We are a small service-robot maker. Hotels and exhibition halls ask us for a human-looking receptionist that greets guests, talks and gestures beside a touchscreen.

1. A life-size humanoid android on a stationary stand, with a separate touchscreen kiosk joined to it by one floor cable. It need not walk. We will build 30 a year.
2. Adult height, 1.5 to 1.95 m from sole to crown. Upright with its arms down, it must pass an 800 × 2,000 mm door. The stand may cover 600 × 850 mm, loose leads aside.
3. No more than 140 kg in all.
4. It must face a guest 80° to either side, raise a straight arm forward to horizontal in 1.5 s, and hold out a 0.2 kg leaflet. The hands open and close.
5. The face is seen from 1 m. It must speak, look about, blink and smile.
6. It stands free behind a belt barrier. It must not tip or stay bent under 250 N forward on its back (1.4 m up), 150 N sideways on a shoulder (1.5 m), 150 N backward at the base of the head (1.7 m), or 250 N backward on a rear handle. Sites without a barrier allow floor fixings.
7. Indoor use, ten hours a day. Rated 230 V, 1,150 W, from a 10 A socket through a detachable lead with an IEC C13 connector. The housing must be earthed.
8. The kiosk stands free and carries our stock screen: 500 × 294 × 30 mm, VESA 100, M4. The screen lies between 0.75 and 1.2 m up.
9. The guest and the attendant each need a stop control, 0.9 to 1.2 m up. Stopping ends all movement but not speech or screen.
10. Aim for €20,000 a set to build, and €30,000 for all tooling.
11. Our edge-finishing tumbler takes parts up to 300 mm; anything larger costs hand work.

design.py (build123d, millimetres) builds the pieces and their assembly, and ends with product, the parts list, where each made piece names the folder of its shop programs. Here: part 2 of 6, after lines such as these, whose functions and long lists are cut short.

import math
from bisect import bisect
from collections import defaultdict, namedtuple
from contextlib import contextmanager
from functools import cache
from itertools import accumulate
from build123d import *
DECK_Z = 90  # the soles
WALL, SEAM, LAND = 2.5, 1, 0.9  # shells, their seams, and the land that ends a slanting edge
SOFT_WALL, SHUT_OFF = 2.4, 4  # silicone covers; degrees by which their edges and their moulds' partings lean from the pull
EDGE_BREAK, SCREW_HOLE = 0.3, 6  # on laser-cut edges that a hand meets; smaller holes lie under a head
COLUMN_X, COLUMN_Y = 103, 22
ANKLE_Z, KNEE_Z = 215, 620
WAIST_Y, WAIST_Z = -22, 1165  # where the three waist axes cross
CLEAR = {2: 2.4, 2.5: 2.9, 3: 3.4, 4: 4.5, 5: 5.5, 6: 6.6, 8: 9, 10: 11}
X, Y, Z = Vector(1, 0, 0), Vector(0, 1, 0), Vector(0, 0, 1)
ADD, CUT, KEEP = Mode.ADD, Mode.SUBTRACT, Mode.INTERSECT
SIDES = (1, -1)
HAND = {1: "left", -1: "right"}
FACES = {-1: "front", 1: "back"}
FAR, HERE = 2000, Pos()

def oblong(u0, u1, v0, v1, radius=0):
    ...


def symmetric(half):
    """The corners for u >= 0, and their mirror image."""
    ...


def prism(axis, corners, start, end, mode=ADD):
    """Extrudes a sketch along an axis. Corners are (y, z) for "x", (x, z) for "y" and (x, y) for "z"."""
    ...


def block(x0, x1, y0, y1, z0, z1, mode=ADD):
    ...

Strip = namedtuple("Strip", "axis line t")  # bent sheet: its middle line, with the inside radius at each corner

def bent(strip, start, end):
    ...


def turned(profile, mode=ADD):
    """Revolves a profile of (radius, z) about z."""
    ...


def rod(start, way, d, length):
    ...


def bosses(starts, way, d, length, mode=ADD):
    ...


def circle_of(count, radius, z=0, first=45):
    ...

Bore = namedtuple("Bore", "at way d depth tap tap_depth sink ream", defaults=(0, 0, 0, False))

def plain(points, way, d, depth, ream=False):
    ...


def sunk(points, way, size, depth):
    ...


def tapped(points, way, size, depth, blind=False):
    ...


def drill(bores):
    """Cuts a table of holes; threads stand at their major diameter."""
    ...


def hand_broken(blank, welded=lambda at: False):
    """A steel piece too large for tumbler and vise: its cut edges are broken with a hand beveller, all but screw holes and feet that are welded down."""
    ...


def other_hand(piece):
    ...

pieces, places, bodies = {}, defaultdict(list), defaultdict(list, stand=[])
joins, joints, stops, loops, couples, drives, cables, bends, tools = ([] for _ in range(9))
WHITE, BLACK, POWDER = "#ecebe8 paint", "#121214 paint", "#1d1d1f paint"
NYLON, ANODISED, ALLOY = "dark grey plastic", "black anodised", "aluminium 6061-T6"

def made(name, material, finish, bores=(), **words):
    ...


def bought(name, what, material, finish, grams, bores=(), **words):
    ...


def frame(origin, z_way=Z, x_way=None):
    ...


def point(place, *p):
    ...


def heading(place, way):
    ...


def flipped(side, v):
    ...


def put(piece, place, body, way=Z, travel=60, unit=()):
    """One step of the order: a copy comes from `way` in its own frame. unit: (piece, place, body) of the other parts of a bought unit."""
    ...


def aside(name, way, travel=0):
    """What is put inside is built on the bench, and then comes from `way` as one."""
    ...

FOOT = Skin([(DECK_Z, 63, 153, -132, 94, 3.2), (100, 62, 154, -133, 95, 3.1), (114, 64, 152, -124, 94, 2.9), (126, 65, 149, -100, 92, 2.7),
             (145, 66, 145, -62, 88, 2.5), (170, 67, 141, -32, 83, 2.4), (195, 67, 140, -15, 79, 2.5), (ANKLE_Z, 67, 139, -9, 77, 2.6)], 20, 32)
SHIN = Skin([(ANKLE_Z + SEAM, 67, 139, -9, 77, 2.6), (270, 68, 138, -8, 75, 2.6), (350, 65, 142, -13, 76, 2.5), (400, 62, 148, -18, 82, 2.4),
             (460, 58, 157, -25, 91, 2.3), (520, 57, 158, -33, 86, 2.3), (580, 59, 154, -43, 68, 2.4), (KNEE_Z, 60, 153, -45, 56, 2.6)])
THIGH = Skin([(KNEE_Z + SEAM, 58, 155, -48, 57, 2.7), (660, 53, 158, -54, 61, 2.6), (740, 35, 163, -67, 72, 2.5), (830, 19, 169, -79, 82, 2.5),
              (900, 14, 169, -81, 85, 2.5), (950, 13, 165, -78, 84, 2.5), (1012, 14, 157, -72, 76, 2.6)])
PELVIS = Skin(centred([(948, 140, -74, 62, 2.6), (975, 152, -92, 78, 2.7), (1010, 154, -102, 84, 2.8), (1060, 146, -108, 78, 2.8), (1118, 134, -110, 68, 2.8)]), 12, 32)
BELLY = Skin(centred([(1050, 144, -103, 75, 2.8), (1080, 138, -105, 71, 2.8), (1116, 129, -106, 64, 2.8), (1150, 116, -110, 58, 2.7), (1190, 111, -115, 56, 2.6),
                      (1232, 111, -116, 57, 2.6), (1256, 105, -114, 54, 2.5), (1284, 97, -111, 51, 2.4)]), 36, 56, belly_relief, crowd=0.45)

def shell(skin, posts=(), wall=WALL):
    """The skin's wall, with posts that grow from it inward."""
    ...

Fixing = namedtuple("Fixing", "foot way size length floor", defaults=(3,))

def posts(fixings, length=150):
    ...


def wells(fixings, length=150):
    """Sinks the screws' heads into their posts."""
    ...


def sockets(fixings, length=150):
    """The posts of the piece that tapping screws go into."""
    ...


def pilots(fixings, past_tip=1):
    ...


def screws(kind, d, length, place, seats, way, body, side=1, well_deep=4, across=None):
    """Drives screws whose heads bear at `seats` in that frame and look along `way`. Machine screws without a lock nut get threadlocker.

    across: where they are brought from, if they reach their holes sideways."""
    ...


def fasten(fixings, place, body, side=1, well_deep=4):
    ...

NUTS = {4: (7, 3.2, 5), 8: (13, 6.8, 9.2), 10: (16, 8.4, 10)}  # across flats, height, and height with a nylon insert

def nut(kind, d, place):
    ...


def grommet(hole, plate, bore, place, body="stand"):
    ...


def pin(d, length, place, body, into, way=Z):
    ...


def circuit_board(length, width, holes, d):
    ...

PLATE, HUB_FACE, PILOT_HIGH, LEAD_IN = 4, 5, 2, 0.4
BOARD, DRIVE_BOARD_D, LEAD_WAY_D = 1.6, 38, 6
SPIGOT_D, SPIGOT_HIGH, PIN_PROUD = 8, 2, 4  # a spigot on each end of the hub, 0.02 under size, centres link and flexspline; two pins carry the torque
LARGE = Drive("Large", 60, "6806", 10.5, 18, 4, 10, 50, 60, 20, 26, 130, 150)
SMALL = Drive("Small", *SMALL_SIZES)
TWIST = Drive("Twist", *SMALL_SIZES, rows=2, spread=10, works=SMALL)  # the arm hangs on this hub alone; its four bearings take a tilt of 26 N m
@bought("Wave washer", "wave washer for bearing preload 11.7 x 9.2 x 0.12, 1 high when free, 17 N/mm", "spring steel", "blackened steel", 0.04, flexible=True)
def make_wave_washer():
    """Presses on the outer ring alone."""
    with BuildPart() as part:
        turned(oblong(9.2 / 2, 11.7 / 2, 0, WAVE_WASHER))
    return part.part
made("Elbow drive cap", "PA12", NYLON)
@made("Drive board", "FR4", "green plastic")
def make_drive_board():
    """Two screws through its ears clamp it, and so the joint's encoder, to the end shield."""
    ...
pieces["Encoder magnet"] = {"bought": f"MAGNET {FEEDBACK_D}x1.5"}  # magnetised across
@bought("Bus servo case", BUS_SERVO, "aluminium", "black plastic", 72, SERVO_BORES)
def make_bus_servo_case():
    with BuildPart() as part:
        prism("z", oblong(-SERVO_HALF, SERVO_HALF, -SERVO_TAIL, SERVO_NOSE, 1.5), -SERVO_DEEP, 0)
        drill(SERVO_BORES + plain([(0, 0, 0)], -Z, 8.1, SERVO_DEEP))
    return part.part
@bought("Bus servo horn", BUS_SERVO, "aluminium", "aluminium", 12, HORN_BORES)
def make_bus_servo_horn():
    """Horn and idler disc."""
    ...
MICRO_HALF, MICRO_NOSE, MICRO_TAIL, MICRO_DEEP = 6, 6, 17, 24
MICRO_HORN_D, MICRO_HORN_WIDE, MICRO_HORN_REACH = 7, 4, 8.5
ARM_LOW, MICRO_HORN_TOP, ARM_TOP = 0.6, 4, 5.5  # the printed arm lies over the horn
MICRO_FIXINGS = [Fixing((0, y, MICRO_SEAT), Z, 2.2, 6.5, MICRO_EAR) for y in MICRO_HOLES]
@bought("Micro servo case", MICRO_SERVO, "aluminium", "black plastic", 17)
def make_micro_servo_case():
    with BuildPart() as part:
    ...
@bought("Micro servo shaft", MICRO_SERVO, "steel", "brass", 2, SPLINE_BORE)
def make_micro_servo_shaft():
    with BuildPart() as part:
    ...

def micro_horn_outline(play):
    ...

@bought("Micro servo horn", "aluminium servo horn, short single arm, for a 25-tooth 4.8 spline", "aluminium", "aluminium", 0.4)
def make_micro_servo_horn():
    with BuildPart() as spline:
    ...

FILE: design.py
def horn_pocket(place=HERE):
    """Whatever a micro servo turns is bedded in epoxy on the horn, whose arm drives it; the shaft's screw clamps both."""
    with BuildPart() as tool:
        turned([(0, 0), (MICRO_HORN_D / 2 + 0.1, 0), (MICRO_HORN_D / 2 + 0.1, MICRO_HORN_TOP), (1.2, MICRO_HORN_TOP), (1.2, ARM_TOP), (2.2, ARM_TOP), (2.2, ARM_TOP + 4.5), (0, ARM_TOP + 4.5)])
        prism("z", micro_horn_outline(0.1), 0, MICRO_HORN_TOP)
    add(place * tool.part, mode=CUT)


def micro_seats(seats, deep=5.5):
    """The window and the two pilot holes of a micro servo at each place."""
    window = Solid.make_box(2 * MICRO_HALF + 0.4, MICRO_NOSE + MICRO_TAIL + 0.4, MICRO_DEEP + 0.4, Plane((-MICRO_HALF - 0.2, -MICRO_TAIL - 0.2, -MICRO_DEEP - 0.4)))
    add([place * tool for place in seats for tool in (window, *(rod(f.foot, -Z, 1.7, deep) for f in MICRO_FIXINGS))], mode=CUT)


def fit_micro(place, case, output, turned_to=None, way=Z):
    pair = put("Micro servo case", place, case, way, 40, [("Micro servo shaft", turned_to or place, output)])
    fasten(MICRO_FIXINGS, place, case)
    return pair


def horn_screw(place, body):
    screws("Cap", 2, 6, place, [(0, 0, ARM_TOP)], Z, body)


def fit_on_horn(piece, place, body, travel=60):
    joins.append([put("Micro servo horn", place, body, Z, travel), put(piece, place, body, Z, travel), "glue"])
    horn_screw(place, body)


SERVO_BOARD, SERVO_BOARD_HOLES = (36, 56), [(-14, 24), (14, -24)]
SERVO_SOCKETS = [(-s * 14.5, s * y) for s in SIDES for y in (15, 5, -5)]  # six servos
SERVO_BUS_SOCKETS = [(7, 23.2), (-7, -23.2)]  # bus in and out, entered from the board's ends


@made("Servo board", "FR4", "green plastic")
def make_servo_board():
    return circuit_board(*SERVO_BOARD, SERVO_BOARD_HOLES, 2.7)


def servo_board_fixings(place):
    return [Fixing(point(place, x, y, 0), heading(place, Z), 2.2, 9.5, BOARD) for x, y in SERVO_BOARD_HOLES]


def fit_servo_board(place, body):
    put("Servo board", place, body)
    fasten(servo_board_fixings(place), HERE, body)


# ---------------------------------------------------------------- platform
STEEL = "mild steel S235"
DECK_THICK, SKIRT_LOW, SKIRT_SHEET, DECK_CORNER = 10, 22, 4, 40
DECK_LOW = DECK_Z - DECK_THICK
DECK_FRONT, DECK_REAR = (246, -175), (212, 552)  # half width and y
# The figure stands free on four rigid pads under the skirt's corners, against 250 N on its back and 150 N on its shoulder from the side
FEET = [(s * x, y) for s in SIDES for x, y in ((223, -146), (195, 515))]
ANCHORS = [(s * 108, y) for s in SIDES for y in (-75, 537)]  # holes for a site that has no barrier: its M10 studs pull the deck down on the feet
FOOT_SOCKET_D, FOOT_SOCKET_HIGH, FOOT_PAD = 20, 52, 60
HOOP_HALF, HOOP_TOP, HOOP_SHEET, HOOP_BEND = 184, 634, 10, 80  # the bends are as tight as the plate rolls
CHEEK_THICK = 20
HOSE_PORT, HOSE_PORT_D, HOSE_D = (488, 135), 31, 36  # y and z in the right cheek
HOSE_FLANGE, HOSE_THREAD, HOSE_SEAT, HOSE_PLUG_LONG = 3, 15, 24, 38  # from the wall: the socket's flange and thread, the hose's end in the plug, and the plug's end
HOSE_SOCKET_DEEP, HOSE_SCREWS = 14, [(a * 18, b * 18) for a in SIDES for b in SIDES]
HOSE_PLACE = frame((-HOOP_HALF - CHEEK_THICK, *HOSE_PORT), -X, Y)
COVER_SHEET, COVER_FRONT, COVER_BACK, COVER_TOP, COVER_LIP = 3, 284, 524, 300, 30
PANEL_SHEET, PANEL_Y, HOUSING_HALF = 4, COVER_BACK - COVER_SHEET / 2, HOOP_HALF - HOOP_SHEET  # the fixed rear panel and its outer face
COVER_SCREWS = [(s * 140, COVER_FRONT - 16, DECK_Z + COVER_SHEET) for s in SIDES]
LIP_SCREWS = [(x, PANEL_Y + COVER_SHEET, COVER_TOP - COVER_LIP + 9) for x, _, _ in COVER_SCREWS]
FAN_X, FAN_Z, FAN_PITCH, STOP_HOLE, STOP_DEEP = -115, 215, 71.5, 22.4, 36
FAN_SCREWS = [(FAN_X + a * FAN_PITCH / 2, PANEL_Y, FAN_Z + b * FAN_PITCH / 2) for a in SIDES for b in SIDES]
INLET_AT, INLET_FLANGE, INLET_DEEP, INLET_SCREWS = (105, PANEL_Y, 140), 2.5, 32, [(s * 29, 0) for s in SIDES]
INLET = frame(INLET_AT, Y, X)
UNITS = {"Power supply": (-50, 346, 0, 218, 105, 63), "Computer": (-40, 444, 0, 200, 66, 150),  # x, y, turn and size
         "Safety relay": (104, 385, 90, 90, 60, 70), "Logic supply": (154, 415, 90, 159, 30, 97)}
UNIT_FEET, UNIT_EAR, UNIT_EAR_THICK = 10, 11, 2  # each stands on two brackets, and is screwed down from above
DECK_PORTS, PORT_D, HARNESS_D = {1: (115, 306), -1: (85, 306)}, 20, 9
DECK_HOLES = [*DECK_PORTS.values(), *[(s * COLUMN_X, COLUMN_Y) for s in SIDES]]
PLUG_R, SOCKET_X, CONNECTOR_LONG = 18.5, -8, 44
PLUG_AT = (-130, 640, PLUG_R)
LEG_BOLTS = [(x, y) for x in (-14, 14) for y in (-50, 35)]
FLANGE_THICK, COLUMN, COLUMN_WALL, COLUMN_TOP, CABLE_PORT = 10, 40, 4, 1028, 24

SKIRT_CORNERS = [(x - SKIRT_SHEET / 2, y + s * SKIRT_SHEET / 2, DECK_CORNER - SKIRT_SHEET) for s, (x, y) in zip(SIDES, (DECK_FRONT, DECK_REAR))]
SKIRT = Strip("z", [(0.1, SKIRT_CORNERS[0][1]), *SKIRT_CORNERS, (0.1, SKIRT_CORNERS[1][1])], SKIRT_SHEET)
HOOP_MIDDLE = HOOP_HALF - HOOP_SHEET / 2
HOOP = Strip("y", [(-HOOP_MIDDLE, DECK_Z), *[(s * HOOP_MIDDLE, HOOP_TOP - HOOP_SHEET / 2, HOOP_BEND) for s in (-1, 1)], (HOOP_MIDDLE, DECK_Z)], HOOP_SHEET)
COVER_FOOT = DECK_Z + COVER_SHEET / 2
COVER_BENDS = [(COVER_FRONT, COVER_FOOT), (COVER_FRONT, 162), (468, COVER_TOP), (COVER_BACK, COVER_TOP)]
HOUSING_COVER = Strip("x", [(COVER_FRONT - 24, COVER_FOOT), *[(*p, COVER_SHEET) for p in COVER_BENDS], (COVER_BACK, COVER_TOP - COVER_LIP)], COVER_SHEET)


def unit_place(name):
    x, y, turn, *_ = UNITS[name]
    return Pos(x, y, DECK_Z) * Rot(0, 0, turn)


def unit_screws(name, z=0):
    return [(s * (UNITS[name][3] + UNIT_EAR) / 2, 0, z) for s in SIDES]


UNIT_SCREWS = [point(unit_place(name), p) for name in UNITS for p in unit_screws(name)]
EARTH_STUD = (122, 455, DECK_Z)
DECK_BORES = tapped([*[(x, y, DECK_Z) for x, y, _ in COVER_SCREWS], *UNIT_SCREWS, EARTH_STUD], -Z, 4, DECK_THICK)
DECK_SINKS = [Bore(b.at - Z * DECK_THICK, Z, b.d, 1, sink=b.tap + 2 * EDGE_BREAK) for b in DECK_BORES]  # take the burr off where the taps come through


@made("Deck", STEEL, POWDER, DECK_BORES)
def make_deck():
    with BuildPart() as part:
        prism("z", symmetric([(*DECK_FRONT, DECK_CORNER), (*DECK_REAR, DECK_CORNER)]), DECK_LOW, DECK_Z)
        bosses([(s * COLUMN_X + x, COLUMN_Y + y, DECK_LOW) for s in SIDES for x, y in LEG_BOLTS], Z, CLEAR[10], DECK_THICK, CUT)
        bosses([(x, y, DECK_LOW) for x, y in DECK_HOLES], Z, PORT_D, DECK_THICK, CUT)
        bosses([(x, y, DECK_LOW) for x, y in ANCHORS], Z, CLEAR[10], DECK_THICK, CUT)
        with BuildSketch(Plane(unit_place("Power supply"))):  # air comes in under the supply, and passes the computer to the fan
            with GridLocations(20, 0, 8, 1):
                SlotOverall(80, 10, rotation=90)
        extrude(amount=-DECK_THICK, mode=CUT)
        drill(DECK_BORES)
        drill(DECK_SINKS)
    return part.part


@made("Skirt", STEEL, POWDER)
def make_skirt():
    return hand_broken(skirt_blank())


def skirt_blank():
    with BuildPart() as part:
        bent(SKIRT, (SKIRT_LOW - DECK_LOW) / 2, (DECK_LOW - SKIRT_LOW) / 2)
    return part.part


FOOT_SOCKET_BORES = tapped([(0, 0, 0)], Z, 10, 28, True)


@made("Foot socket", STEEL, POWDER, FOOT_SOCKET_BORES)
def make_foot_socket():
    with BuildPart() as part:
        turned(oblong(0, FOOT_SOCKET_D / 2, 0, FOOT_SOCKET_HIGH))
        drill(FOOT_SOCKET_BORES)
    return part.part


@bought("Levelling foot", f"rigid levelling foot M10 x 35, pad {FOOT_PAD}", "steel", "black plastic", 130, threads=[{"male": True, "d": 10, "pitch": 1.5, "from": [0, 0, 18], "to": [0, 0, 50]}])
def make_levelling_foot():
    with BuildPart() as part:
        turned([(0, 0), (FOOT_PAD / 2, 0), (FOOT_PAD / 2, 5), (9, 13), (9, 18), (5, 18), (5, 50), (0, 50)])
    return part.part


@made("Hoop", STEEL, POWDER)
def make_hoop():
    return hand_broken(hoop_blank(), lambda at: at.Z < DECK_Z + SEAM)


def hoop_blank():
    """Behind the cheeks its legs run on to the rear panel, as the side frames of the housing."""
    shoulder, back, top = HOOP_TOP - HOOP_BEND - HOOP_SHEET - 2, PANEL_Y + COVER_SHEET, COVER_TOP + COVER_SHEET / 2
    with BuildPart() as part:
        bent(HOOP, 250, 550)
        prism("x", [(276, DECK_Z), (back, DECK_Z), (back, top, 2 * COVER_SHEET), (449, top, 5), (432, shoulder), (432, HOOP_TOP), (304, HOOP_TOP), (304, shoulder)], -HOOP_HALF, HOOP_HALF, KEEP)
        prism("x", oblong(458, back - 14, DECK_Z + 16, top - 16, 20), -HOOP_HALF, HOOP_HALF, CUT)  # the cheeks close these windows
    return part.part


@made("Housing cheek left", STEEL, POWDER)
def make_housing_cheek_left():
    with BuildPart() as part:
        prism("z", [(250, DECK_Z), (532, DECK_Z), (532, 378, 46), (330, 150, 80), (250, 125, 20)], 0, CHEEK_THICK)
    return part.part


CHEEK_BORES = tapped([Vector(HOSE_PORT) + p for p in HOSE_SCREWS], Z, 3, 6.5, True)


@made("Housing cheek right", STEEL, POWDER, CHEEK_BORES)
def make_housing_cheek_right():
    with BuildPart() as part:
        add(make_housing_cheek_left())
        bosses([(*HOSE_PORT, 0)], Z, HOSE_PORT_D, CHEEK_THICK, CUT)
        drill(CHEEK_BORES)
    return part.part


COVER_STUD = frame((20, 497, COVER_TOP - COVER_SHEET / 2), -Z, -Y)  # a long lead earths the cover to the rear panel; all studs are masked from the coat
PANEL_STUD = frame((20, PANEL_Y - PANEL_SHEET, 190), -Y, Z)
PANEL_BORES = tapped([Vector(p) - Y * COVER_SHEET for p in LIP_SCREWS], -Y, 4, PANEL_SHEET) + tapped([point(INLET, *p) for p in INLET_SCREWS], -Y, 3, PANEL_SHEET)


@made("Housing cover", "steel DC01", POWDER)
def make_housing_cover():
    return hand_broken(housing_cover_blank())


def housing_cover_blank():
    """Lies between the hoop's legs and laps over the rear panel; it carries nothing but its earth stud."""
    with BuildPart() as part:
        bent(HOUSING_COVER, 0.5 - HOUSING_HALF, HOUSING_HALF - 0.5)
        bosses(COVER_SCREWS, -Z, 5, COVER_SHEET, CUT)
        bosses(LIP_SCREWS, -Y, 5, COVER_SHEET, CUT)
        bosses([COVER_STUD.position], Z, CLEAR[4], COVER_SHEET, CUT)
    return part.part


@made("Rear panel", STEEL, POWDER, PANEL_BORES)
def make_rear_panel():
    """Welded in; it carries the fan and the mains inlet, which stay wired when the cover is off"""
    with BuildPart() as part:
        block(-HOUSING_HALF, HOUSING_HALF, PANEL_Y - PANEL_SHEET, PANEL_Y, DECK_Z, COVER_TOP - 2 * COVER_SHEET)
        bosses(FAN_SCREWS, -Y, CLEAR[4], PANEL_SHEET, CUT)
        bosses([PANEL_STUD.position], Y, CLEAR[4], PANEL_SHEET, CUT)
        with BuildSketch(Plane.XZ.offset(-PANEL_Y)):
            with Locations((FAN_X, FAN_Z)):
                with GridLocations(0, 9, 1, 7):
                    SlotOverall(58, 5)
            with Locations((INLET_AT[0], INLET_AT[2])):
                Rectangle(47.4, 27.4)
        extrude(amount=PANEL_SHEET, mode=CUT)
        drill(PANEL_BORES)
    return part.part


def cased_unit(name):
    *_, length, width, high = UNITS[name]
    with BuildPart() as part:
        prism("z", oblong(-length / 2, length / 2, -width / 2, width / 2, 3), UNIT_FEET, UNIT_FEET + high)
        with BuildSketch(Plane.XY.offset(UNIT_FEET + high)):
            with GridLocations(10, 0, length // 10 - 2, 1):
                Rectangle(4, width - 24)
        extrude(amount=-2, mode=CUT)
        for s in SIDES:
            block(s * (length / 2 - UNIT_EAR_THICK), s * length / 2, 3 - width / 2, width / 2 - 3, 0, UNIT_FEET)
            block(s * length / 2, s * (length / 2 + UNIT_EAR), 3 - width / 2, width / 2 - 3, 0, UNIT_EAR_THICK)
        drill(plain(unit_screws(name), Z, CLEAR[4], UNIT_EAR_THICK))
    return part.part


@bought("Power supply", "enclosed power supply 200-250 V to 24 V 1000 W, twice that for 5 s, with mounting brackets", "aluminium", "aluminium", 1600)
def make_power_supply():
    return cased_unit("Power supply")


@bought("Logic supply", "enclosed power supply 200-250 V to 24 V 150 W, with overload cut-out and mounting brackets", "aluminium", "aluminium", 500)
def make_logic_supply():
    return cased_unit("Logic supply")


@bought("Computer", "industrial computer 24 V 65 W with RS-485, USB 3 and network switch", "aluminium", ANODISED, 2000)
def make_computer():
    return cased_unit("Computer")


@bought("Safety relay", "two-channel safety relay with contactor, 24 V 63 A", "PA6", "yellow plastic", 420)
def make_safety_relay():
    return cased_unit("Safety relay")


@bought("Fan", "fan 80 x 80 x 25, 24 V 2 W", "PBT-GF30", "black plastic", 80)
def make_fan():
    with BuildPart() as part:
        prism("z", oblong(-40, 40, -40, 40, 4), -25, 0)
        turned(oblong(16, 38, -22, 0), CUT)
        bosses(circle_of(6, 27), -Z, 20, 25, CUT)
        bosses(circle_of(4, FAN_PITCH / math.sqrt(2)), -Z, CLEAR[4], 25, CUT)
    return part.part


@bought("Mains inlet", "flanged IEC 60320 C14 inlet 250 V 10 A with switch, fuse, filter and terminal shroud", "PA6", "black plastic", 70)
def make_mains_inlet():
    with BuildPart() as part:
        block(-23.5, 23.5, -13.5, 13.5, -INLET_DEEP, 0)
        prism("z", oblong(-34, 34, -16, 16, 4), 0, INLET_FLANGE)
        bosses(INLET_SCREWS, Z, CLEAR[3], INLET_FLANGE, CUT)
        block(SOCKET_X - 12, SOCKET_X + 12, -8, 8, -14, 2.5, CUT)
    return part.part


@bought("Mains connector", "moulded IEC 60320 C13 connector 250 V 10 A, on its lead", "PVC", "black plastic", 30)
def make_mains_connector():
    with BuildPart() as part:
        block(-12, 12, -8, 8, -14, 2.5)
        prism("z", oblong(-14, 14, -10, 10, 4), 2.5, 28)
        turned([(0, 28), (7, 28), (5, CONNECTOR_LONG), (0, CONNECTOR_LONG)])
    return part.part


@bought("Mains plug", "moulded mains plug CEE 7/7 250 V 16 A, on its lead", "PVC", "black plastic", 45)
def make_mains_plug():
    with BuildPart() as part:
        turned([(0, 0), (5, 0), (7, 18), (17, 34), (PLUG_R, 35), (PLUG_R, 52), (0, 52)])
        bosses(circle_of(2, 9.5, 52, 0), Z, 4.8, 19)
    return part.part


HOSE_CONTACTS = "keyed, with contacts for 24 V 5 A, earth, video, USB and two stop channels"


@bought("Hose socket", f"circular flange socket M36 x 1.5, {HOSE_CONTACTS}", "aluminium", ANODISED, 60,
        threads=[{"male": True, "d": HOSE_D, "pitch": 1.5, "from": [0, 0, HOSE_FLANGE], "to": [0, 0, HOSE_THREAD]}])
def make_hose_socket():
    with BuildPart() as part:
        prism("z", oblong(-22.5, 22.5, -22.5, 22.5, 4), 0, HOSE_FLANGE)
        turned([(0, -HOSE_SOCKET_DEEP), (HOSE_PORT_D / 2 - 0.5, -HOSE_SOCKET_DEEP), (HOSE_PORT_D / 2 - 0.5, 0), (HOSE_D / 2, 0), (HOSE_D / 2, HOSE_THREAD), (0, HOSE_THREAD)])
        bosses(HOSE_SCREWS, Z, CLEAR[3], HOSE_FLANGE, CUT)
    return part.part


@bought("Hose plug", f"circular cable plug M36 x 1.5 with strain relief clamp, {HOSE_CONTACTS}", "aluminium", ANODISED, 90,
        threads=[{"male": False, "d": HOSE_D, "pitch": 1.5, "from": [0, 0, 2 * HOSE_FLANGE], "to": [0, 0, HOSE_THREAD]}])
def make_hose_plug():
    """Its ring screws onto the socket, and its back shell clamps the hose and the leads in it"""
    r = HOSE_D / 2
    with BuildPart() as part:
        turned([(0, HOSE_THREAD), (r, HOSE_THREAD), (r, 2 * HOSE_FLANGE), (r + 3, 2 * HOSE_FLANGE), (r + 3, HOSE_SEAT - 3), (r + 2, HOSE_SEAT - 2),
                (r + 2, HOSE_PLUG_LONG, 1), (r, HOSE_PLUG_LONG), (r, HOSE_SEAT), (0, HOSE_SEAT)])
    return part.part


def fit_hose_end(place):
    put("Hose socket", place, "stand")
    screws("Button", 3, 8, place, [(*p, HOSE_FLANGE) for p in HOSE_SCREWS], Z, "stand")
    put("Hose plug", place, "stand", Z, 20)


STOP_BUTTON = "latching emergency stop button, 22 mm, head 40, two NC contacts"


@bought("Stop button", STOP_BUTTON, "PA6", "red plastic", 45, threads=[{"male": True, "d": 22, "pitch": 1, "from": [0, 0, 0], "to": [0, 0, -STOP_DEEP]}])
def make_stop_button():
    with BuildPart() as part:
        turned([(0, -STOP_DEEP), (11, -STOP_DEEP), (11, 0), (15, 0), (15, 5), (9, 5), (9, 10), (20, 10), (20, 18, 5), (0, 18)])
    return part.part


@bought("Stop button nut", "ring nut M22 x 1", "PA6", "black plastic", 3, threads=[{"male": False, "d": 22, "pitch": 1, "from": [0, 0, 0], "to": [0, 0, -6]}])
def make_stop_button_nut():
    with BuildPart() as part:
        turned(oblong(11, 15, -6, 0))
    return part.part


@bought("Earth tag", "crimp ring terminal M4", "copper", "tin", 1)
def make_earth_tag():
    with BuildPart() as part:
        prism("z", oblong(-4, 4, -4, 14, 3.9), 0, 1)
        bosses([(0, 0, 0)], Z, 4.3, 1, CUT)
    return part.part


def fit_stop_button(place, wall):
    put("Stop button", place, "stand")
    put("Stop button nut", place * Pos(0, 0, -wall), "stand", -Z, 50)


def fit_earth_stud(place, sheet):
    screws("Button", 4, 12, place, [(0, 0, -sheet)], -Z, "stand")
    put("Earth tag", place, "stand", Z, 20)
    nut("Lock", 4, place * Pos(0, 0, 1))


def fit_platform():
    deck = put("Deck", HERE, "stand")
    welded = [put("Foot socket", Pos(x, y, DECK_LOW - FOOT_SOCKET_HIGH), "stand", -Z) for x, y in FEET]
    welded += [put("Skirt", Pos(0, 0, (SKIRT_LOW + DECK_LOW) / 2) * Rot(0, 90 - 90 * s, 0), "stand", -Z * s) for s in SIDES]
    welded += [put("Hoop", HERE, "stand"), put("Rear panel", HERE, "stand", Y)]
    joins.append([*welded[-2:], "weld"])
    welded += [put(f"Housing cheek {HAND[s]}", frame((s * (HOOP_HALF + CHEEK_THICK / 2) - CHEEK_THICK / 2, 0, 0), X, Y), "stand", Z * s) for s in SIDES]
    joins.extend([name, deck, "weld"] for name in welded)  # MIG fillets, stitched along the skirt, and dressed
    for x, y in FEET:
        with aside(f"foot at {x}, {y}", -Z, 40):
            put("Levelling foot", Pos(x, y, 0), "stand")
            nut("Plain", 10, Pos(x, y, DECK_LOW - FOOT_SOCKET_HIGH - NUTS[10][1]))
    for x, y in DECK_HOLES:
        grommet(PORT_D, DECK_THICK, HARNESS_D, Pos(x, y, DECK_Z))
    fit_hose_end(HOSE_PLACE)
    put("Fan", frame((FAN_X, PANEL_Y - PANEL_SHEET, FAN_Z), Y, X), "stand", -Z, 20)
    screws("Button", 4, 35, HERE, FAN_SCREWS, Y, "stand")
    for p in FAN_SCREWS:
        nut("Lock", 4, frame(Vector(p) - Y * (PANEL_SHEET + 25), -Y))
    inlet = put("Mains inlet", INLET, "stand")
    screws("Button", 3, 8, INLET, [(*p, INLET_FLANGE) for p in INLET_SCREWS], Z, "stand")
    fit_earth_stud(PANEL_STUD, PANEL_SHEET)
    for name in UNITS:
        put(name, unit_place(name), "stand", Z, 240)
        screws("Cap", 4, 10, unit_place(name), unit_screws(name, UNIT_EAR_THICK), Z, "stand", well_deep=160)
    put("Earth tag", Pos(EARTH_STUD), "stand")
    screws("Button", 4, 8, Pos(EARTH_STUD), [(0, 0, 1)], Z, "stand")
    with aside("housing cover", Z, 200):
        put("Housing cover", HERE, "stand")
        fit_earth_stud(COVER_STUD, COVER_SHEET)
    screws("Button", 4, 8, HERE, COVER_SCREWS, Z, "stand")
    screws("Button", 4, 8, HERE, LIP_SCREWS, Y, "stand")
    joins.append([put("Mains connector", frame(Vector(INLET_AT) + X * SOCKET_X, Y, X), "stand"), inlet, "press"])  # its contacts grip the pins, and a hand pulls it out
    put("Mains plug", frame(PLUG_AT, -X, Y), "stand")


# ---------------------------------------------------------------- kiosk, about the middle of its screen
KIOSK = Pos(78, -812, 0) * Rot(0, 0, -2)
KIOSK_FOOT_THICK, POST_HALF, POST_FRONT, POST_DEEP, POST_SHEET, POST_SIDE, POST_BEND = 8, 80, -96, 56, 2, 3, 110
SCREEN_Z, SCREEN_TILT, SCREEN_WIDE, SCREEN_HIGH, SCREEN_DEEP, SCREEN_RIM = 972, 55, 500, 294, 30, 12
SCREEN = Pos(0, 0, SCREEN_Z) * Rot(SCREEN_TILT, 0, 0)
POST_END = 110  # up the screen from its middle
VESA = [(a * 50, b * 50) for a in SIDES for b in SIDES]  # VESA 100
SCREEN_BORES = tapped([(x, y, -SCREEN_DEEP) for x, y in VESA], Z, 4, 8)
CRADLE_FIXINGS = [Fixing((x, POST_END - 14, POST_SHEET - SCREEN_DEEP - POST_DEEP), -Z, 3.5, 13, POST_SHEET) for x in (-25, 25)]
# The visitor's stop button stands upright beside the microphone and is seen over the screen's edge. It is struck downward, inside the foot's outline
KIOSK_STOP, STOP_BOX, STOP_BOX_HIGH, STOP_WALL, SHELF_SHEET = Pos(135, 160, 1044), 60, 46, 4, 4
SHELF = KIOSK_STOP * Pos(0, 0, -STOP_BOX_HIGH)
STOP_BOX_FIXINGS = [Fixing((s * (STOP_BOX / 2 - 6), s * (STOP_BOX / 2 - 6), 0), -Z, 3.5, 13, SHELF_SHEET) for s in SIDES]
STOP_LEAD_PORT, STOP_LEAD_HOLE, STOP_LEAD_D = SCREEN * frame((58, 0, -SCREEN_DEEP - POST_DEEP), -Z, Y), 10, 5
MICROPHONE_AT, MICROPHONE_R = (0, 92, 1099), 58


def post_line(depth, radius):
    """The column's side view at a depth behind its front: upright, then leaning back under the screen."""
    end = point(SCREEN, 0, POST_END, -SCREEN_DEEP - depth)
    y = POST_FRONT + depth
    return [(y, KIOSK_FOOT_THICK), (y, end.Z - (end.Y - y) * math.tan(math.radians(SCREEN_TILT)), radius), (end.Y, end.Z)]


KIOSK_FRONT = Strip("x", post_line(POST_SHEET / 2, POST_BEND - POST_SHEET), POST_SHEET)
KIOSK_BACK = Strip("x", post_line(POST_DEEP - POST_SHEET / 2, POST_BEND - POST_DEEP), POST_SHEET)
KIOSK_PORT_Z = 42
KIOSK_PORT = frame((0, POST_FRONT + POST_DEEP, KIOSK_PORT_Z), Y, X)
KIOSK_BORES = tapped([point(KIOSK_PORT, *p) for p in HOSE_SCREWS], -Y, 3, POST_SHEET)


@made("Kiosk foot", STEEL, POWDER)
def make_kiosk_foot():
    return hand_broken(kiosk_foot_blank())


def kiosk_foot_blank():
    with BuildPart() as part:
        prism("z", symmetric([(190, -168, 130), (255, 226, 90)]), 0, KIOSK_FOOT_THICK)
    return part.part


@made("Kiosk side", STEEL, POWDER)
def make_kiosk_side():
    return hand_broken(kiosk_side_blank(), lambda at: at.Y < KIOSK_FOOT_THICK + SEAM)


def kiosk_side_blank():
    with BuildPart() as part:
        prism("z", post_line(0, POST_BEND) + post_line(POST_DEEP, POST_BEND - POST_DEEP)[::-1], 0, POST_SIDE)
    return part.part


@made("Kiosk front", STEEL, POWDER)
def make_kiosk_front():
    return hand_broken(kiosk_front_blank())


def kiosk_front_blank():
    with BuildPart() as part:
        bent(KIOSK_FRONT, POST_SIDE - POST_HALF, POST_HALF - POST_SIDE)
        bosses([point(SCREEN, x, y, 0) for x, y in VESA], heading(SCREEN, -Z), CLEAR[4], 50, CUT)
        bosses([point(SCREEN, 0, -90, 0)], heading(SCREEN, -Z), 30, 50, CUT)
    return part.part


@made("Kiosk back", STEEL, POWDER, KIOSK_BORES)
def make_kiosk_back():
    return hand_broken(kiosk_back_blank())


def kiosk_back_blank():
    with BuildPart() as part:
        bent(KIOSK_BACK, POST_SIDE - POST_HALF, POST_HALF - POST_SIDE)
        bosses([point(SCREEN, x, y, 0) for x, y in VESA], heading(SCREEN, -Z), 14, 100, CUT)  # for the driver
        bosses([(0, 0, KIOSK_PORT_Z)], -Y, HOSE_PORT_D, 100, CUT)
        bosses([STOP_LEAD_PORT.position], heading(STOP_LEAD_PORT, -Z), STOP_LEAD_HOLE, POST_SHEET, CUT)
        drill(KIOSK_BORES)
        bosses([point(SCREEN, f.foot) for f in CRADLE_FIXINGS], heading(SCREEN, -Z), 4, 2 * POST_SHEET, CUT)
    return part.part


@made("Stop shelf", STEEL, POWDER)
def make_stop_shelf():
    """Welded to the column's side behind the screen"""
    column, edge = POST_HALF - SHELF.position.X, STOP_BOX / 2 + 1
    with BuildPart() as part:
        prism("z", [(column, -98), (column + 14, -98, 8), (edge, -edge, 8), (edge, edge, 6), (-edge, edge, 6), (-edge, -20, 10), (column, -44)], -SHELF_SHEET, 0)
        bosses([(0, 0, 0)], -Z, STOP_LEAD_HOLE, SHELF_SHEET, CUT)
        bosses([f.foot for f in STOP_BOX_FIXINGS], -Z, 4, SHELF_SHEET, CUT)
    return part.part


@made("Stop box", "PA12", "#f2c400 paint")
def make_stop_box():
    """Encloses the button's contacts, and is its yellow ground"""
    out, inside = STOP_BOX / 2, STOP_BOX / 2 - WALL
    with BuildPart() as part:
        prism("z", oblong(-out, out, -out, out, 6), 0, STOP_BOX_HIGH)
        fillet(part.faces().sort_by(Axis.Z)[-1].edges(), 2)
        prism("z", oblong(-inside, inside, -inside, inside, 6 - WALL), 0, STOP_BOX_HIGH - STOP_WALL, CUT)
        add(sockets(STOP_BOX_FIXINGS, STOP_BOX_HIGH - STOP_WALL))
        pilots(STOP_BOX_FIXINGS)
        bosses([(0, 0, STOP_BOX_HIGH)], -Z, STOP_HOLE, STOP_WALL, CUT)
    return part.part


TOUCHSCREEN = "21.5 inch touchscreen monitor 24 V 30 W, VESA 100"


@bought("Screen case", TOUCHSCREEN, "steel", "#26262a paint", 3600, SCREEN_BORES)
def make_screen_case():
    w, h = SCREEN_WIDE / 2, SCREEN_HIGH / 2
    with BuildPart() as part:
        prism("z", oblong(-w, w, -h, h, 3), -SCREEN_DEEP, 0)
        block(SCREEN_RIM - w, w - SCREEN_RIM, SCREEN_RIM - h, h - SCREEN_RIM, -3, 0, CUT)
        drill(SCREEN_BORES)
    return part.part


@bought("Screen panel", TOUCHSCREEN, "glass", "#c6c8d0 plastic", 700)
def make_screen_panel():
    w, h = SCREEN_WIDE / 2 - SCREEN_RIM - 1.2, SCREEN_HIGH / 2 - SCREEN_RIM - 1.2
    with BuildPart() as part:
        block(-w, w, -h, h, -3, -1)
    return part.part


@made("Microphone cradle", "PA12", BLACK)
def make_microphone_cradle():
    """Closes the top of the column and holds the microphone over the screen."""
    front, back = -SCREEN_DEEP - 0.3, -SCREEN_DEEP - POST_DEEP
    _, y, z = MICROPHONE_AT
    with BuildPart() as plug:
        block(-POST_HALF, POST_HALF, POST_END, POST_END + 3, back, front)
        block(-38, 38, POST_END - 26, POST_END, back + POST_SHEET, back + 16)
        pilots(CRADLE_FIXINGS)
        bosses([(0, POST_END, front - 26)], Y, 14, 3, CUT)
    a, b = point(SCREEN, 0, POST_END + 1, front - 4), point(SCREEN, 0, POST_END + 1, back + 4)
    with BuildPart() as part:
        prism("x", [(a.Y, a.Z), (y + 22, z - 24), (y + 22, z - 3), (y + 50, z - 3), (y + 54, z - 54), (b.Y, b.Z)], -36, 36)
        prism("x", [(a.Y + 2, a.Z - 4), (y + 26, z - 26), (y + 26, z - 4), (y + 70, z - 4), (y + 70, z - 60), (b.Y, b.Z - 3)], -32, 32, CUT)
        add(SCREEN * plug.part)
        bosses([(0, y, z - 4)], Z, 2 * MICROPHONE_R + 10, 18)
        bosses([MICROPHONE_AT], Z, 2 * MICROPHONE_R + 1, 18, CUT)
        bosses([(s * 48, y, z) for s in SIDES], -Z, CLEAR[4], 4, CUT)
    return part.part


MICROPHONE_BORES = tapped([(s * 48, 0, 0) for s in SIDES], Z, 4, 8)


@bought("Microphone", "USB conference microphone array, 116 across", "ABS", "dark grey plastic", 250, MICROPHONE_BORES)
def make_microphone():
    with BuildPart() as part:
        turned([(0, 0), (MICROPHONE_R - 4, 0), (MICROPHONE_R, 20), (MICROPHONE_R, 30, 5), (44, 32), (43, 31), (42, 32), (0, 33)])
        drill(MICROPHONE_BORES)
    return part.part

def fit_kiosk():
    """Returns the foot, which stands on the floor at the end of the hose."""
    with aside("kiosk", -Y, 100):
        foot = put("Kiosk foot", KIOSK, "stand")
        walls = [put(name, KIOSK, "stand") for name in ("Kiosk back", "Kiosk front")]
        sides = [put("Kiosk side", KIOSK * frame((s * (POST_HALF - POST_SIDE / 2) - POST_SIDE / 2, 0, 0), X, Y), "stand", Z * s) for s in SIDES]
        joins.extend([[wall, side, "weld"] for wall in walls for side in sides] + [[name, foot, "weld"] for name in sides])  # TIG, ground flush
        joins.append([put("Stop shelf", KIOSK * SHELF, "stand", X), sides[0], "weld"])
        fit_hose_end(KIOSK * KIOSK_PORT)
        grommet(STOP_LEAD_HOLE, POST_SHEET, STOP_LEAD_D, KIOSK * STOP_LEAD_PORT)
        grommet(STOP_LEAD_HOLE, SHELF_SHEET, STOP_LEAD_D, KIOSK * SHELF)
        with aside("stop box", Z, 60):
            put("Stop box", KIOSK * SHELF, "stand")
            fit_stop_button(KIOSK * KIOSK_STOP, STOP_WALL)
        fasten(STOP_BOX_FIXINGS, KIOSK * SHELF, "stand")
        put("Screen case", KIOSK * SCREEN, "stand", unit=[("Screen panel", KIOSK * SCREEN, "stand")])
        screws("Button", 4, 8, KIOSK * SCREEN, [b.at - Z * POST_SHEET for b in SCREEN_BORES], -Z, "stand")
        with aside("microphone", heading(KIOSK * SCREEN, Y), 60):
            put("Microphone cradle", KIOSK, "stand")
            put("Microphone", KIOSK * Pos(MICROPHONE_AT), "stand")
            screws("Button", 4, 10, KIOSK * Pos(MICROPHONE_AT), [b.at - Z * 4 for b in MICROPHONE_BORES], -Z, "stand")
        fasten(CRADLE_FIXINGS, KIOSK * SCREEN, "stand")
    return foot


# ---------------------------------------------------------------- legs: fixed steel columns under shells, drawn for the left side
COLUMN_FRONT, COLUMN_BACK = COLUMN_Y - COLUMN / 2, COLUMN_Y + COLUMN / 2
SHIN_SPLIT, THIGH_SPLIT = 50, 12
CLAMP_LEVELS, CLAMP_DEEP = (660, 870), 14
HIP_BOLTS, CRUSH_TUBE_D, WELD_CHAMFER = (968, 1002), 12, 2.5
HEEL_HALF, HEEL_Y, HEEL_FLARE = 10, 56, 60  # from here the heel's seams run out at 45 degrees, nearly square to the wall


def on_column(face, *levels):
    return [Fixing((COLUMN_X, COLUMN_Y + face * COLUMN / 2, z), Y * face, 4, 8) for z in levels]


FOOT_FIXINGS = [*on_column(-1, 196), Fixing((COLUMN_X, -44, DECK_Z + FLANGE_THICK), Z, 4, 10)]
SHIN_FIXINGS = {-1: on_column(-1, 234, 404, 543), 1: on_column(1, 300, 520)}
HEEL_FIXINGS = on_column(1, 130, 190)
KNEE_FIXINGS = on_column(-1, 634)
CLAMP_FIXINGS = on_column(-1, *CLAMP_LEVELS)
THIGH_FIXINGS = {-1: [Fixing((COLUMN_X + x, COLUMN_FRONT - CLAMP_DEEP, z), -Y, 3.5, 13) for x in (-20, 20) for z in CLAMP_LEVELS], 1: on_column(1, 690, 850)}
HIP_FIXINGS = {face: [f._replace(foot=flipped(s, f.foot)) for f in on_column(face, 935) for s in SIDES] for face in SIDES}
ON_COLUMN = [FOOT_FIXINGS[0], *HEEL_FIXINGS, *SHIN_FIXINGS[-1], *SHIN_FIXINGS[1], *KNEE_FIXINGS, *CLAMP_FIXINGS, *THIGH_FIXINGS[1], HIP_FIXINGS[1][0], HIP_FIXINGS[-1][0]]
COLUMN_BORES = ([b for f in ON_COLUMN for b in tapped([Vector(f.foot) - (COLUMN_X, COLUMN_Y, 0)], -f.way, 4, COLUMN_WALL)]
                + [Bore(Vector(s * COLUMN / 2, 0, z), -X * s, CRUSH_TUBE_D + 0.1, COLUMN_WALL, sink=CRUSH_TUBE_D + 2 * WELD_CHAMFER) for s in SIDES for z in HIP_BOLTS])
FLANGE_BORES = (tapped([(x, y, FLANGE_THICK) for x, y in LEG_BOLTS], -Z, 10, FLANGE_THICK) + tapped([(0, FOOT_FIXINGS[1].foot[1] - COLUMN_Y, FLANGE_THICK)], -Z, 4, FLANGE_THICK))


@made("Leg flange", STEEL, POWDER, FLANGE_BORES)
def make_leg_flange():
    with BuildPart() as part:
        prism("z", oblong(-27, 27, -76, 49, 12), 0, FLANGE_THICK)
        bosses([(0, 0, 0)], Z, CABLE_PORT, FLANGE_THICK, CUT)
        drill(FLANGE_BORES)
    return part.part


@made("Leg column", STEEL, POWDER, COLUMN_BORES)
def make_leg_column():
    with BuildPart() as part:
        with BuildSketch(Plane.XY.offset(DECK_Z + FLANGE_THICK)):
            RectangleRounded(COLUMN, COLUMN, 2 * COLUMN_WALL)
            RectangleRounded(COLUMN - 2 * COLUMN_WALL, COLUMN - 2 * COLUMN_WALL, COLUMN_WALL, mode=CUT)
        extrude(amount=COLUMN_TOP - DECK_Z - FLANGE_THICK)
        drill(COLUMN_BORES)
    return part.part


@made("Crush tube", STEEL, POWDER)
def make_crush_tube():
    """Welded through the column, so that a hip bolt clamps solid steel"""
    with BuildPart() as part:
        turned(oblong(CLEAR[8] / 2, CRUSH_TUBE_D / 2, -COLUMN / 2, COLUMN / 2))
    return part.part


@made("Column clamp", "PA12", NYLON)
def make_column_clamp():
    """A saddle on the column's front for the thigh's screws"""
    with BuildPart() as part:
        prism("z", oblong(-26, 26, -CLAMP_DEEP, 14, 2), -9, 9)
        block(-COLUMN / 2 - 0.3, COLUMN / 2 + 0.3, 0, 20, -9, 9, CUT)
        wells([Fixing((0, 0, 0), -Y, 4, 8)])
        pilots([f._replace(foot=(f.foot[0] - COLUMN_X, -CLAMP_DEEP, 0)) for f in THIGH_FIXINGS[-1][::2]])
    return part.part


def half(face, split, *keep):
    """Keeps what lies in front of (-1) or behind (1) a seam, and the posts that reach past it."""
    side = Solid.make_box(2 * FAR, FAR, FAR, Plane((-FAR, split + face * SEAM / 2 - FAR * (face < 0), 0)))
    add(side.fuse(*keep) if keep else side, mode=KEEP)


@cache
def sole_line():
    with BuildPart() as groove:
        block(40, 180, -150, 120, DECK_Z + 11, DECK_Z + 11 + SEAM)
        add(FOOT.body(0.8), mode=CUT)
    return groove.part


def heel_outline(gap):
    half = HEEL_HALF - gap * math.sqrt(2)
    return [(COLUMN_X + x, y) for x, y in symmetric([(half, COLUMN_Y), (half, HEEL_Y), (half + HEEL_FLARE, HEEL_Y + HEEL_FLARE)])]


@made("Foot cover left", "PA12", WHITE)
def make_foot_cover_left():
    with BuildPart() as part:
        shell(FOOT, posts(FOOT_FIXINGS))
        prism("z", heel_outline(0), 0, FAR, CUT)
        wells(FOOT_FIXINGS)
        add(sole_line(), mode=CUT)
        bosses([(COLUMN_X + 25, 34, ANKLE_Z - 9)], X, 5, 20, CUT)
    return part.part


@made("Heel cover left", "PA12", WHITE)
def make_heel_cover_left():
    """Closes the gap by which the foot cover slides off its column"""
    with BuildPart() as part:
        shell(FOOT, posts(HEEL_FIXINGS))
        prism("z", heel_outline(SEAM / 2), 0, FAR, KEEP)
        wells(HEEL_FIXINGS)
        add(sole_line(), mode=CUT)
    return part.part


def knee_outline(x, gap):
    return [(x - 27 - gap, KNEE_Z + 24), (x - 21 - gap, KNEE_Z - 29 - gap, 20 + gap), (x + 21 + gap, KNEE_Z - 29 - gap, 20 + gap), (x + 27 + gap, KNEE_Z + 24)]


def shin(face):
    with BuildPart() as part:
        shell(SHIN, posts(SHIN_FIXINGS[face]))
        half(face, SHIN_SPLIT, *posts(SHIN_FIXINGS[face]))
        prism("y", knee_outline(COLUMN_X, 5), -80, 0, CUT)
        wells(SHIN_FIXINGS[face])
    return part.part


def thigh(face):
    with BuildPart() as part:
        shell(THIGH, posts(THIGH_FIXINGS[face]))
        half(face, THIGH_SPLIT)
        prism("y", [(0, 956), (48, 922, 50), (112, 946, 90), (172, 1016), (172, 1050), (0, 1050)], -120, 120, CUT)
        wells(THIGH_FIXINGS[face])
    return part.part


@made("Shin front left", "PA12", WHITE)
def make_shin_front_left():
    return shin(-1)


@made("Shin back left", "PA12", WHITE)
def make_shin_back_left():
    return shin(1)


@made("Thigh front left", "PA12", WHITE)
def make_thigh_front_left():
    return thigh(-1)


@made("Thigh back left", "PA12", WHITE)
def make_thigh_back_left():
    return thigh(1)


@made("Knee cap", "PA12", WHITE)
def make_knee_cap():
    fixings = [f._replace(foot=(0, *f.foot[1:])) for f in KNEE_FIXINGS]
    with BuildPart() as part:
        bosses([(0, 8, KNEE_Z - 40)], Z, 100, 70)
        add(rod((0, 8, KNEE_Z - 40), Z, 100 - 2 * WALL, 70).cut(*posts(fixings)), mode=CUT)
        prism("y", knee_outline(0, 0), -80, COLUMN_FRONT, KEEP)
        wells(fixings)
    return part.part


@made("Foot cover right", "PA12", WHITE)
def make_foot_cover_right():
    return other_hand(make_foot_cover_left())


@made("Heel cover right", "PA12", WHITE)
def make_heel_cover_right():
    return other_hand(make_heel_cover_left())


@made("Shin front right", "PA12", WHITE)
def make_shin_front_right():
    return other_hand(make_shin_front_left())


@made("Shin back right", "PA12", WHITE)
def make_shin_back_right():
    return other_hand(make_shin_back_left())


@made("Thigh front right", "PA12", WHITE)
def make_thigh_front_right():
    return other_hand(make_thigh_front_left())


@made("Thigh back right", "PA12", WHITE)
def make_thigh_back_right():
    return other_hand(make_thigh_back_left())


def fit_column(s):
    with aside(f"{HAND[s]} column", Z, 50):
        flange = put("Leg flange", Pos(s * COLUMN_X, COLUMN_Y, DECK_Z), "stand")
        column = put("Leg column", Pos(s * COLUMN_X, COLUMN_Y, 0), "stand")
        joins.append([column, flange, "weld"])  # MIG fillet all round
        joins.extend([put("Crush tube", frame((s * COLUMN_X, COLUMN_Y, z), X), "stand"), column, "weld"] for z in HIP_BOLTS)  # TIG, ground flush
    screws("Cap", 10, 20, Pos(COLUMN_X, COLUMN_Y, DECK_LOW), LEG_BOLTS, -Z, "stand", s)
    put(f"Foot cover {HAND[s]}", HERE, "stand", -Y, 170)
    put(f"Heel cover {HAND[s]}", HERE, "stand", Y)
    fasten(FOOT_FIXINGS + HEEL_FIXINGS, HERE, "stand", s, 70)


def fit_leg_shells(s):
    def halves(link, fixings):
        for face, word in FACES.items():
            put(f"{link} {word} {HAND[s]}", HERE, "stand", Y * face, 120)
            fasten(fixings[face], HERE, "stand", s, 70)

    halves("Shin", SHIN_FIXINGS)
    put("Knee cap", Pos(s * COLUMN_X, 0, 0), "stand", -Y)
    for f in CLAMP_FIXINGS:
        put("Column clamp", Pos(flipped(s, f.foot)), "stand", -Y)
    fasten(KNEE_FIXINGS + CLAMP_FIXINGS, HERE, "stand", s)
    halves("Thigh", THIGH_FIXINGS)


# ---------------------------------------------------------------- pelvis and waist
BRIDGE_TOP, RING_HIGH, TABLE_TOP = 1040, 15, 1074
RING_BORE, RING_SPLIT, RING_D, RING_INNER_CIRCLE, RING_OUTER_CIRCLE = 55, 85, 120, 32.5, 52.5
RING_LOW, RING_RELIEF = BRIDGE_TOP - 1, 0.5  # the ring's register, the relief under its inner ring and the drive's bore are milled in one setting after welding
WAIST = Pos(0, WAIST_Y, 0)
WAIST_DRIVE = WAIST * Pos(0, 0, BRIDGE_TOP - PLATE) * Rot(0, 0, 180)
BRIDGE_MIDDLE = COLUMN_X + COLUMN / 2 + PLATE / 2
PELVIS_BRIDGE = Strip("y", [(-BRIDGE_MIDDLE, 954), *[(s * BRIDGE_MIDDLE, BRIDGE_TOP - PLATE / 2, 5) for s in (-1, 1)], (BRIDGE_MIDDLE, 954)], PLATE)
Cardan = namedtuple("Cardan", "d half bore deep pin")  # DIN 808 universal joints
WAIST_CARDAN, NECK_CARDAN = Cardan(40, 54, 20, 26, 6), Cardan(22, 25, 12, 11, 3)
SPINE_FLANGE = 8
SPINE_HIGH = WAIST_Z - WAIST_CARDAN.half - TABLE_TOP
FLOOR_Z, FLOOR_THICK = WAIST_Z + WAIST_CARDAN.half + SPINE_HIGH, 14
TABLE_HALF, EYE_HALF, STRUT_Y = 44, 6, 40
STRUT_LOW, STRUT_HIGH = TABLE_TOP - 7, FLOOR_Z + FLOOR_THICK / 2
STRUT_LONG = STRUT_HIGH - STRUT_LOW
PELVIS_SPLIT, BELT_TOP = -14, 1066
BELT_FIXINGS = [Fixing((s * 96, -24, BRIDGE_TOP), Z, 4, 12) for s in SIDES]
PELVIS_FIXINGS = [Fixing((s * 42, -98, 1043), -Y, 3.5, 13) for s in SIDES]
PELVIS_TIES = [Fixing((s * 134, PELVIS_SPLIT, 1040), -Y, 3.5, 13) for s in SIDES]
CROTCH_FIXINGS = {-1: [Fixing((0, -68, 966), -Y, 2.9, 13)], 1: [Fixing((0, 58, 966), Y, 2.9, 13)]}
LAMP_STRIP_AT, LAMP_STRIP, LAMP_STRIP_HOLES = (0, -84, BELT_TOP), (150, 14), [(-42, 0), (42, 0)]
LAMP_STRIP_SOCKET = (-70, 0)
LAMP_STRIP_FIXINGS = [Fixing(Vector(LAMP_STRIP_AT) + (x, y, 0), Z, 2.2, 6.5, BOARD) for x, y in LAMP_STRIP_HOLES]
CLIP_THICK, CLIP_NOTCH, RIM_PAD = 4, (102, 136, 1058, 1080), 1.4
TIE_MOUTH_D = 13
BACK_STOP = frame((0, 84.5, 1005), Y, X)  # the attendant's stop button, on the fixed pelvis
ABDOMEN_TOP, BAND_LOW, BAND_INSIDE = 1283, 1261, oblong(-89, 89, -103, 43, 66)
BAND_TOP = ABDOMEN_TOP - SOFT_WALL
WAIST_PORT = (62, 20, BRIDGE_TOP)
BRIDGE_PORTS = [WAIST_PORT, *[(s * (COLUMN_X - 8), COLUMN_Y - 6, BRIDGE_TOP) for s in SIDES]]
RING_SEAT, STIFFENER_TOP = RING_HIGH - 5.4, BRIDGE_TOP - PLATE
BRIDGE_WEB = RING_LOW - RING_RELIEF - STIFFENER_TOP


def ring_holes(radius, z=0):
    return circle_of(8, radius, z, 22.5)


def rim_fixings(face):
    """Screws that pinch the abdomen's rim between pelvis shell and belt."""
    return [Fixing(p - way * WALL, way, 2.9, 16, 1.6) for p, way in (PELVIS.spot(x, 1059, face) for x in (-92, 0, 92))]


def rib_fixings(face):
    """Screws that pinch its upper rim between chest shell and rib band."""
    return [Fixing(p, way, 2.9, 13) for p, way in (BELLY.spot(s * x, z, face) for s in SIDES for x, z in ((64, 1273), (95, 1269)))]


CLIP_FIXINGS = [Fixing(p, way, 2.9, 13, 1.6) for p, way in (BELLY.spot(s * 119, 1076) for s in SIDES)]
BRIDGE_BORES = sunk([point(WAIST_DRIVE, p) for p in LARGE.mounts(BRIDGE_WEB)], -Z, 3, BRIDGE_WEB)
STIFFENER_BORES = (tapped([point(WAIST, p) for p in ring_holes(RING_OUTER_CIRCLE, STIFFENER_TOP)], -Z, 5, STIFFENER_TOP - COLUMN_TOP)
                   + tapped([Vector(f.foot) - Z * PLATE for f in BELT_FIXINGS], -Z, 4, STIFFENER_TOP - COLUMN_TOP))


BRIDGE_SEATS = ((RING_D + 0.02, RING_LOW), (RING_SPLIT + 3, RING_LOW - RING_RELIEF), (2 * LARGE.pilot_r, STIFFENER_TOP))  # diameter and floor; masked from the coat


@made("Pelvis bridge", STEEL, POWDER)
def make_pelvis_bridge():
    return pelvis_bridge(BRIDGE_SEATS, BRIDGE_BORES)


def pelvis_bridge(seats, bores):
    with BuildPart() as part:
        bent(PELVIS_BRIDGE, -86, COLUMN_BACK)
        prism("z", symmetric([(40, -86, 20), (110, -36), (110, -6), (140, -6), (140, COLUMN_BACK)]), 900, BRIDGE_TOP, KEEP)
        for d, floor in seats:
            bosses([(0, WAIST_Y, floor)], Z, d, PLATE, CUT)
        bosses(BRIDGE_PORTS, -Z, PORT_D, PLATE, CUT)
        bosses([b.at for b in STIFFENER_BORES], Z, 6, PLATE, CUT)
        bosses([(-150, COLUMN_Y, z) for z in HIP_BOLTS], X, CLEAR[8], 300, CUT)
        if bores:
            drill(bores)
    return part.part


@made("Pelvis stiffener", STEEL, POWDER, STIFFENER_BORES)
def make_pelvis_stiffener():
    """Welded under the bridge; it lies on both columns and takes the trunk's lean."""
    with BuildPart() as part:
        prism("z", symmetric([(38, -82, 18), (106, -34, 3), (106, -2, 2), (116, -2, 2), (116, COLUMN_BACK - 2, 2)]), COLUMN_TOP, STIFFENER_TOP)
        bosses([WAIST_DRIVE.position], -Z, 2 * LARGE.r + 2, 20, CUT)
        bosses(BRIDGE_PORTS, -Z, PORT_D + 4, 20, CUT)
        drill(STIFFENER_BORES)
    return part.part


SLEWING_RING = "crossed roller bearing RU85, 55 x 120 x 15"
RING_BORES = tapped(ring_holes(RING_INNER_CIRCLE, RING_HIGH), -Z, 5, 12)


@bought("Slewing outer ring", SLEWING_RING, "bearing steel 100Cr6", "steel", 640)
def make_slewing_outer_ring():
    with BuildPart() as part:
        turned(oblong(RING_SPLIT / 2 + 0.05, RING_D / 2, 0, RING_HIGH))
        drill(plain(ring_holes(RING_OUTER_CIRCLE), Z, CLEAR[5], RING_HIGH))
        bosses(ring_holes(RING_OUTER_CIRCLE, RING_SEAT), Z, 9.5, RING_HIGH, CUT)
    return part.part


@bought("Slewing inner ring", SLEWING_RING, "bearing steel 100Cr6", "steel", 360, RING_BORES)
def make_slewing_inner_ring():
    with BuildPart() as part:
        turned(oblong(RING_BORE / 2, RING_SPLIT / 2, 0, RING_HIGH))
        drill(RING_BORES)
    return part.part


def strut_bores(z):
    return [b for s in SIDES for b in tapped([(s * TABLE_HALF, STRUT_Y, z)], -X * s, 6, 15, True)]


RING_TOP, TABLE_WELL, TABLE_LOW = RING_LOW + RING_HIGH, BRIDGE_TOP + 9, STIFFENER_TOP + HUB_FACE + RING_RELIEF
TABLE_BORES = (plain(ring_holes(RING_INNER_CIRCLE, TABLE_TOP), -Z, CLEAR[5], TABLE_TOP - RING_TOP) + strut_bores(STRUT_LOW)
               + plain(LARGE.pin_holes(TABLE_WELL), -Z, LARGE.hub_screw, TABLE_WELL - TABLE_LOW) + plain([(0, 0, TABLE_WELL)], -Z, SPIGOT_D + 1, TABLE_WELL - TABLE_LOW))


@made("Waist table", ALLOY, "aluminium", TABLE_BORES)
def make_waist_table():
    """Lies on the inner ring alone. It stands clear of the drive's hub, whose two pins only turn it."""
    with BuildPart() as part:
        prism("z", symmetric([(TABLE_HALF, -TABLE_HALF, 40), (TABLE_HALF, STRUT_Y + 8, 3)]), RING_TOP + 2 * RING_RELIEF, TABLE_TOP)
        bosses([(0, 0, RING_TOP)], Z, RING_SPLIT - 7, 2 * RING_RELIEF)
        bosses([(0, 0, TABLE_LOW)], Z, RING_BORE - 0.03, RING_HIGH)
        bosses([(0, 0, TABLE_WELL)], Z, 36, 40, CUT)
        drill(TABLE_BORES)
    return part.part


SPINE_BORES = (plain(ring_holes(RING_INNER_CIRCLE), Z, CLEAR[5], SPINE_FLANGE)
               + plain([(0, -WAIST_CARDAN.bore / 2, SPINE_HIGH + WAIST_CARDAN.deep / 2)], Y, WAIST_CARDAN.pin, WAIST_CARDAN.bore))


@made("Spine post", "steel C45", "blackened steel")
def make_spine_post():
    stub, top = WAIST_CARDAN.bore / 2 - 0.02, SPINE_HIGH + WAIST_CARDAN.deep - 1
    with BuildPart() as part:
        turned([(0, 0), (39, 0), (39, SPINE_FLANGE - 0.5), (38.5, SPINE_FLANGE), (15, SPINE_FLANGE, 3), (15, SPINE_HIGH), (stub, SPINE_HIGH), (stub, top - 1), (stub - 1, top), (0, top)])
        drill(SPINE_BORES)
    return part.part


def cardan_yoke(size):
    """Hub toward -z, pivot along x through the origin."""
    r = size.d / 2
    with BuildPart() as part:
        turned(oblong(0, r, -size.half, 0.4 * r))
        prism("x", symmetric([(r, -size.half), (r, -1.15 * r), (0.36 * r, -0.85 * r), (0.36 * r, 0.36 * r, 0.35 * r)]), -r, r, KEEP)
        block(-0.62 * r, 0.62 * r, -r, r, -1.1 * r, r, CUT)
        bosses([(-r, 0, 0)], X, 0.4 * r + 0.05, size.d, CUT)
        bosses([(0, 0, -size.half)], Z, size.bore, size.deep, CUT)
        bosses([(0, -r, size.deep / 2 - size.half)], Y, size.pin, size.d, CUT)
    return part.part


def cardan_cross(size):
    r = size.d / 2
    with BuildPart() as part:
        for way in (X, Y):
            bosses([way * -0.95 * r], way, 0.4 * r, 1.9 * r)
        prism("z", oblong(-0.6 * r, 0.6 * r, -0.6 * r, 0.6 * r, 0.3 * r), -0.3 * r, 0.3 * r)
    return part.part


@bought("Waist joint yoke", "universal joint DIN 808 20 x 40 x 108, needle bearings", "steel", "steel", 290)
def make_waist_joint_yoke():
    return cardan_yoke(WAIST_CARDAN)


@bought("Waist joint cross", pieces["Waist joint yoke"]["bought"], "steel", "steel", 70)
def make_waist_joint_cross():
    return cardan_cross(WAIST_CARDAN)


def fit_cardan(name, size, centre, below, cross, above):
    """Returns where the upper yoke's pin goes, and that yoke; the lower one is pinned to its shaft."""
    upper = centre * Rot(180, 0, 90)
    yokes = put(f"{name} joint yoke", centre, below, unit=[(f"{name} joint cross", centre, cross), (f"{name} joint yoke", upper, above)])
    pin(size.pin, size.d, centre * frame((0, 0, size.deep / 2 - size.half), -Y), below, yokes[0])
    return upper * frame((0, 0, size.deep / 2 - size.half), -Y), yokes[2]


def rod_eye(z, ball, wide):
    """A rod end's housing, its bore along x."""
    bosses([(-wide / 2, 0, z)], X, ball + 7, wide)
    with Locations((0, 0, z)):
        Sphere(ball / 2 + 0.03, rotation=(0, 90, 0), mode=CUT)


def rod_ball(ball, bore, half_long):
    with BuildPart() as part:
        Sphere(ball / 2)
        bosses([(0, 0, -half_long)], Z, bore + 1.6, 2 * half_long)
        bosses([(0, 0, -ball)], Z, bore + 0.1, 2 * ball, CUT)
    return part.part


STRUT = "in-line self-locking lead screw linear actuator 24 V 60 W, 1100 N, 26 mm/s, stroke 50, with RS-485 driver, encoder and rod ends"


@bought("Waist actuator case", STRUT, "aluminium", ANODISED, 480)
def make_waist_actuator_case():
    with BuildPart() as part:
        turned([(0, 8), (3.4, 8), (3.4, 16), (13, 20), (16, 24), (16, 140), (12, 150), (6.05, 150), (6.05, 70), (0, 70)])
        rod_eye(0, 12, 7)
    return part.part


@bought("Waist actuator ram", STRUT, "steel", "chrome", 90)
def make_waist_actuator_ram():
    with BuildPart() as part:
        turned([(0, 95), (6, 95), (6, STRUT_LONG - 22), (3.4, STRUT_LONG - 19), (3.4, STRUT_LONG - 8), (0, STRUT_LONG - 8)])
        rod_eye(STRUT_LONG, 12, 7)
    return part.part
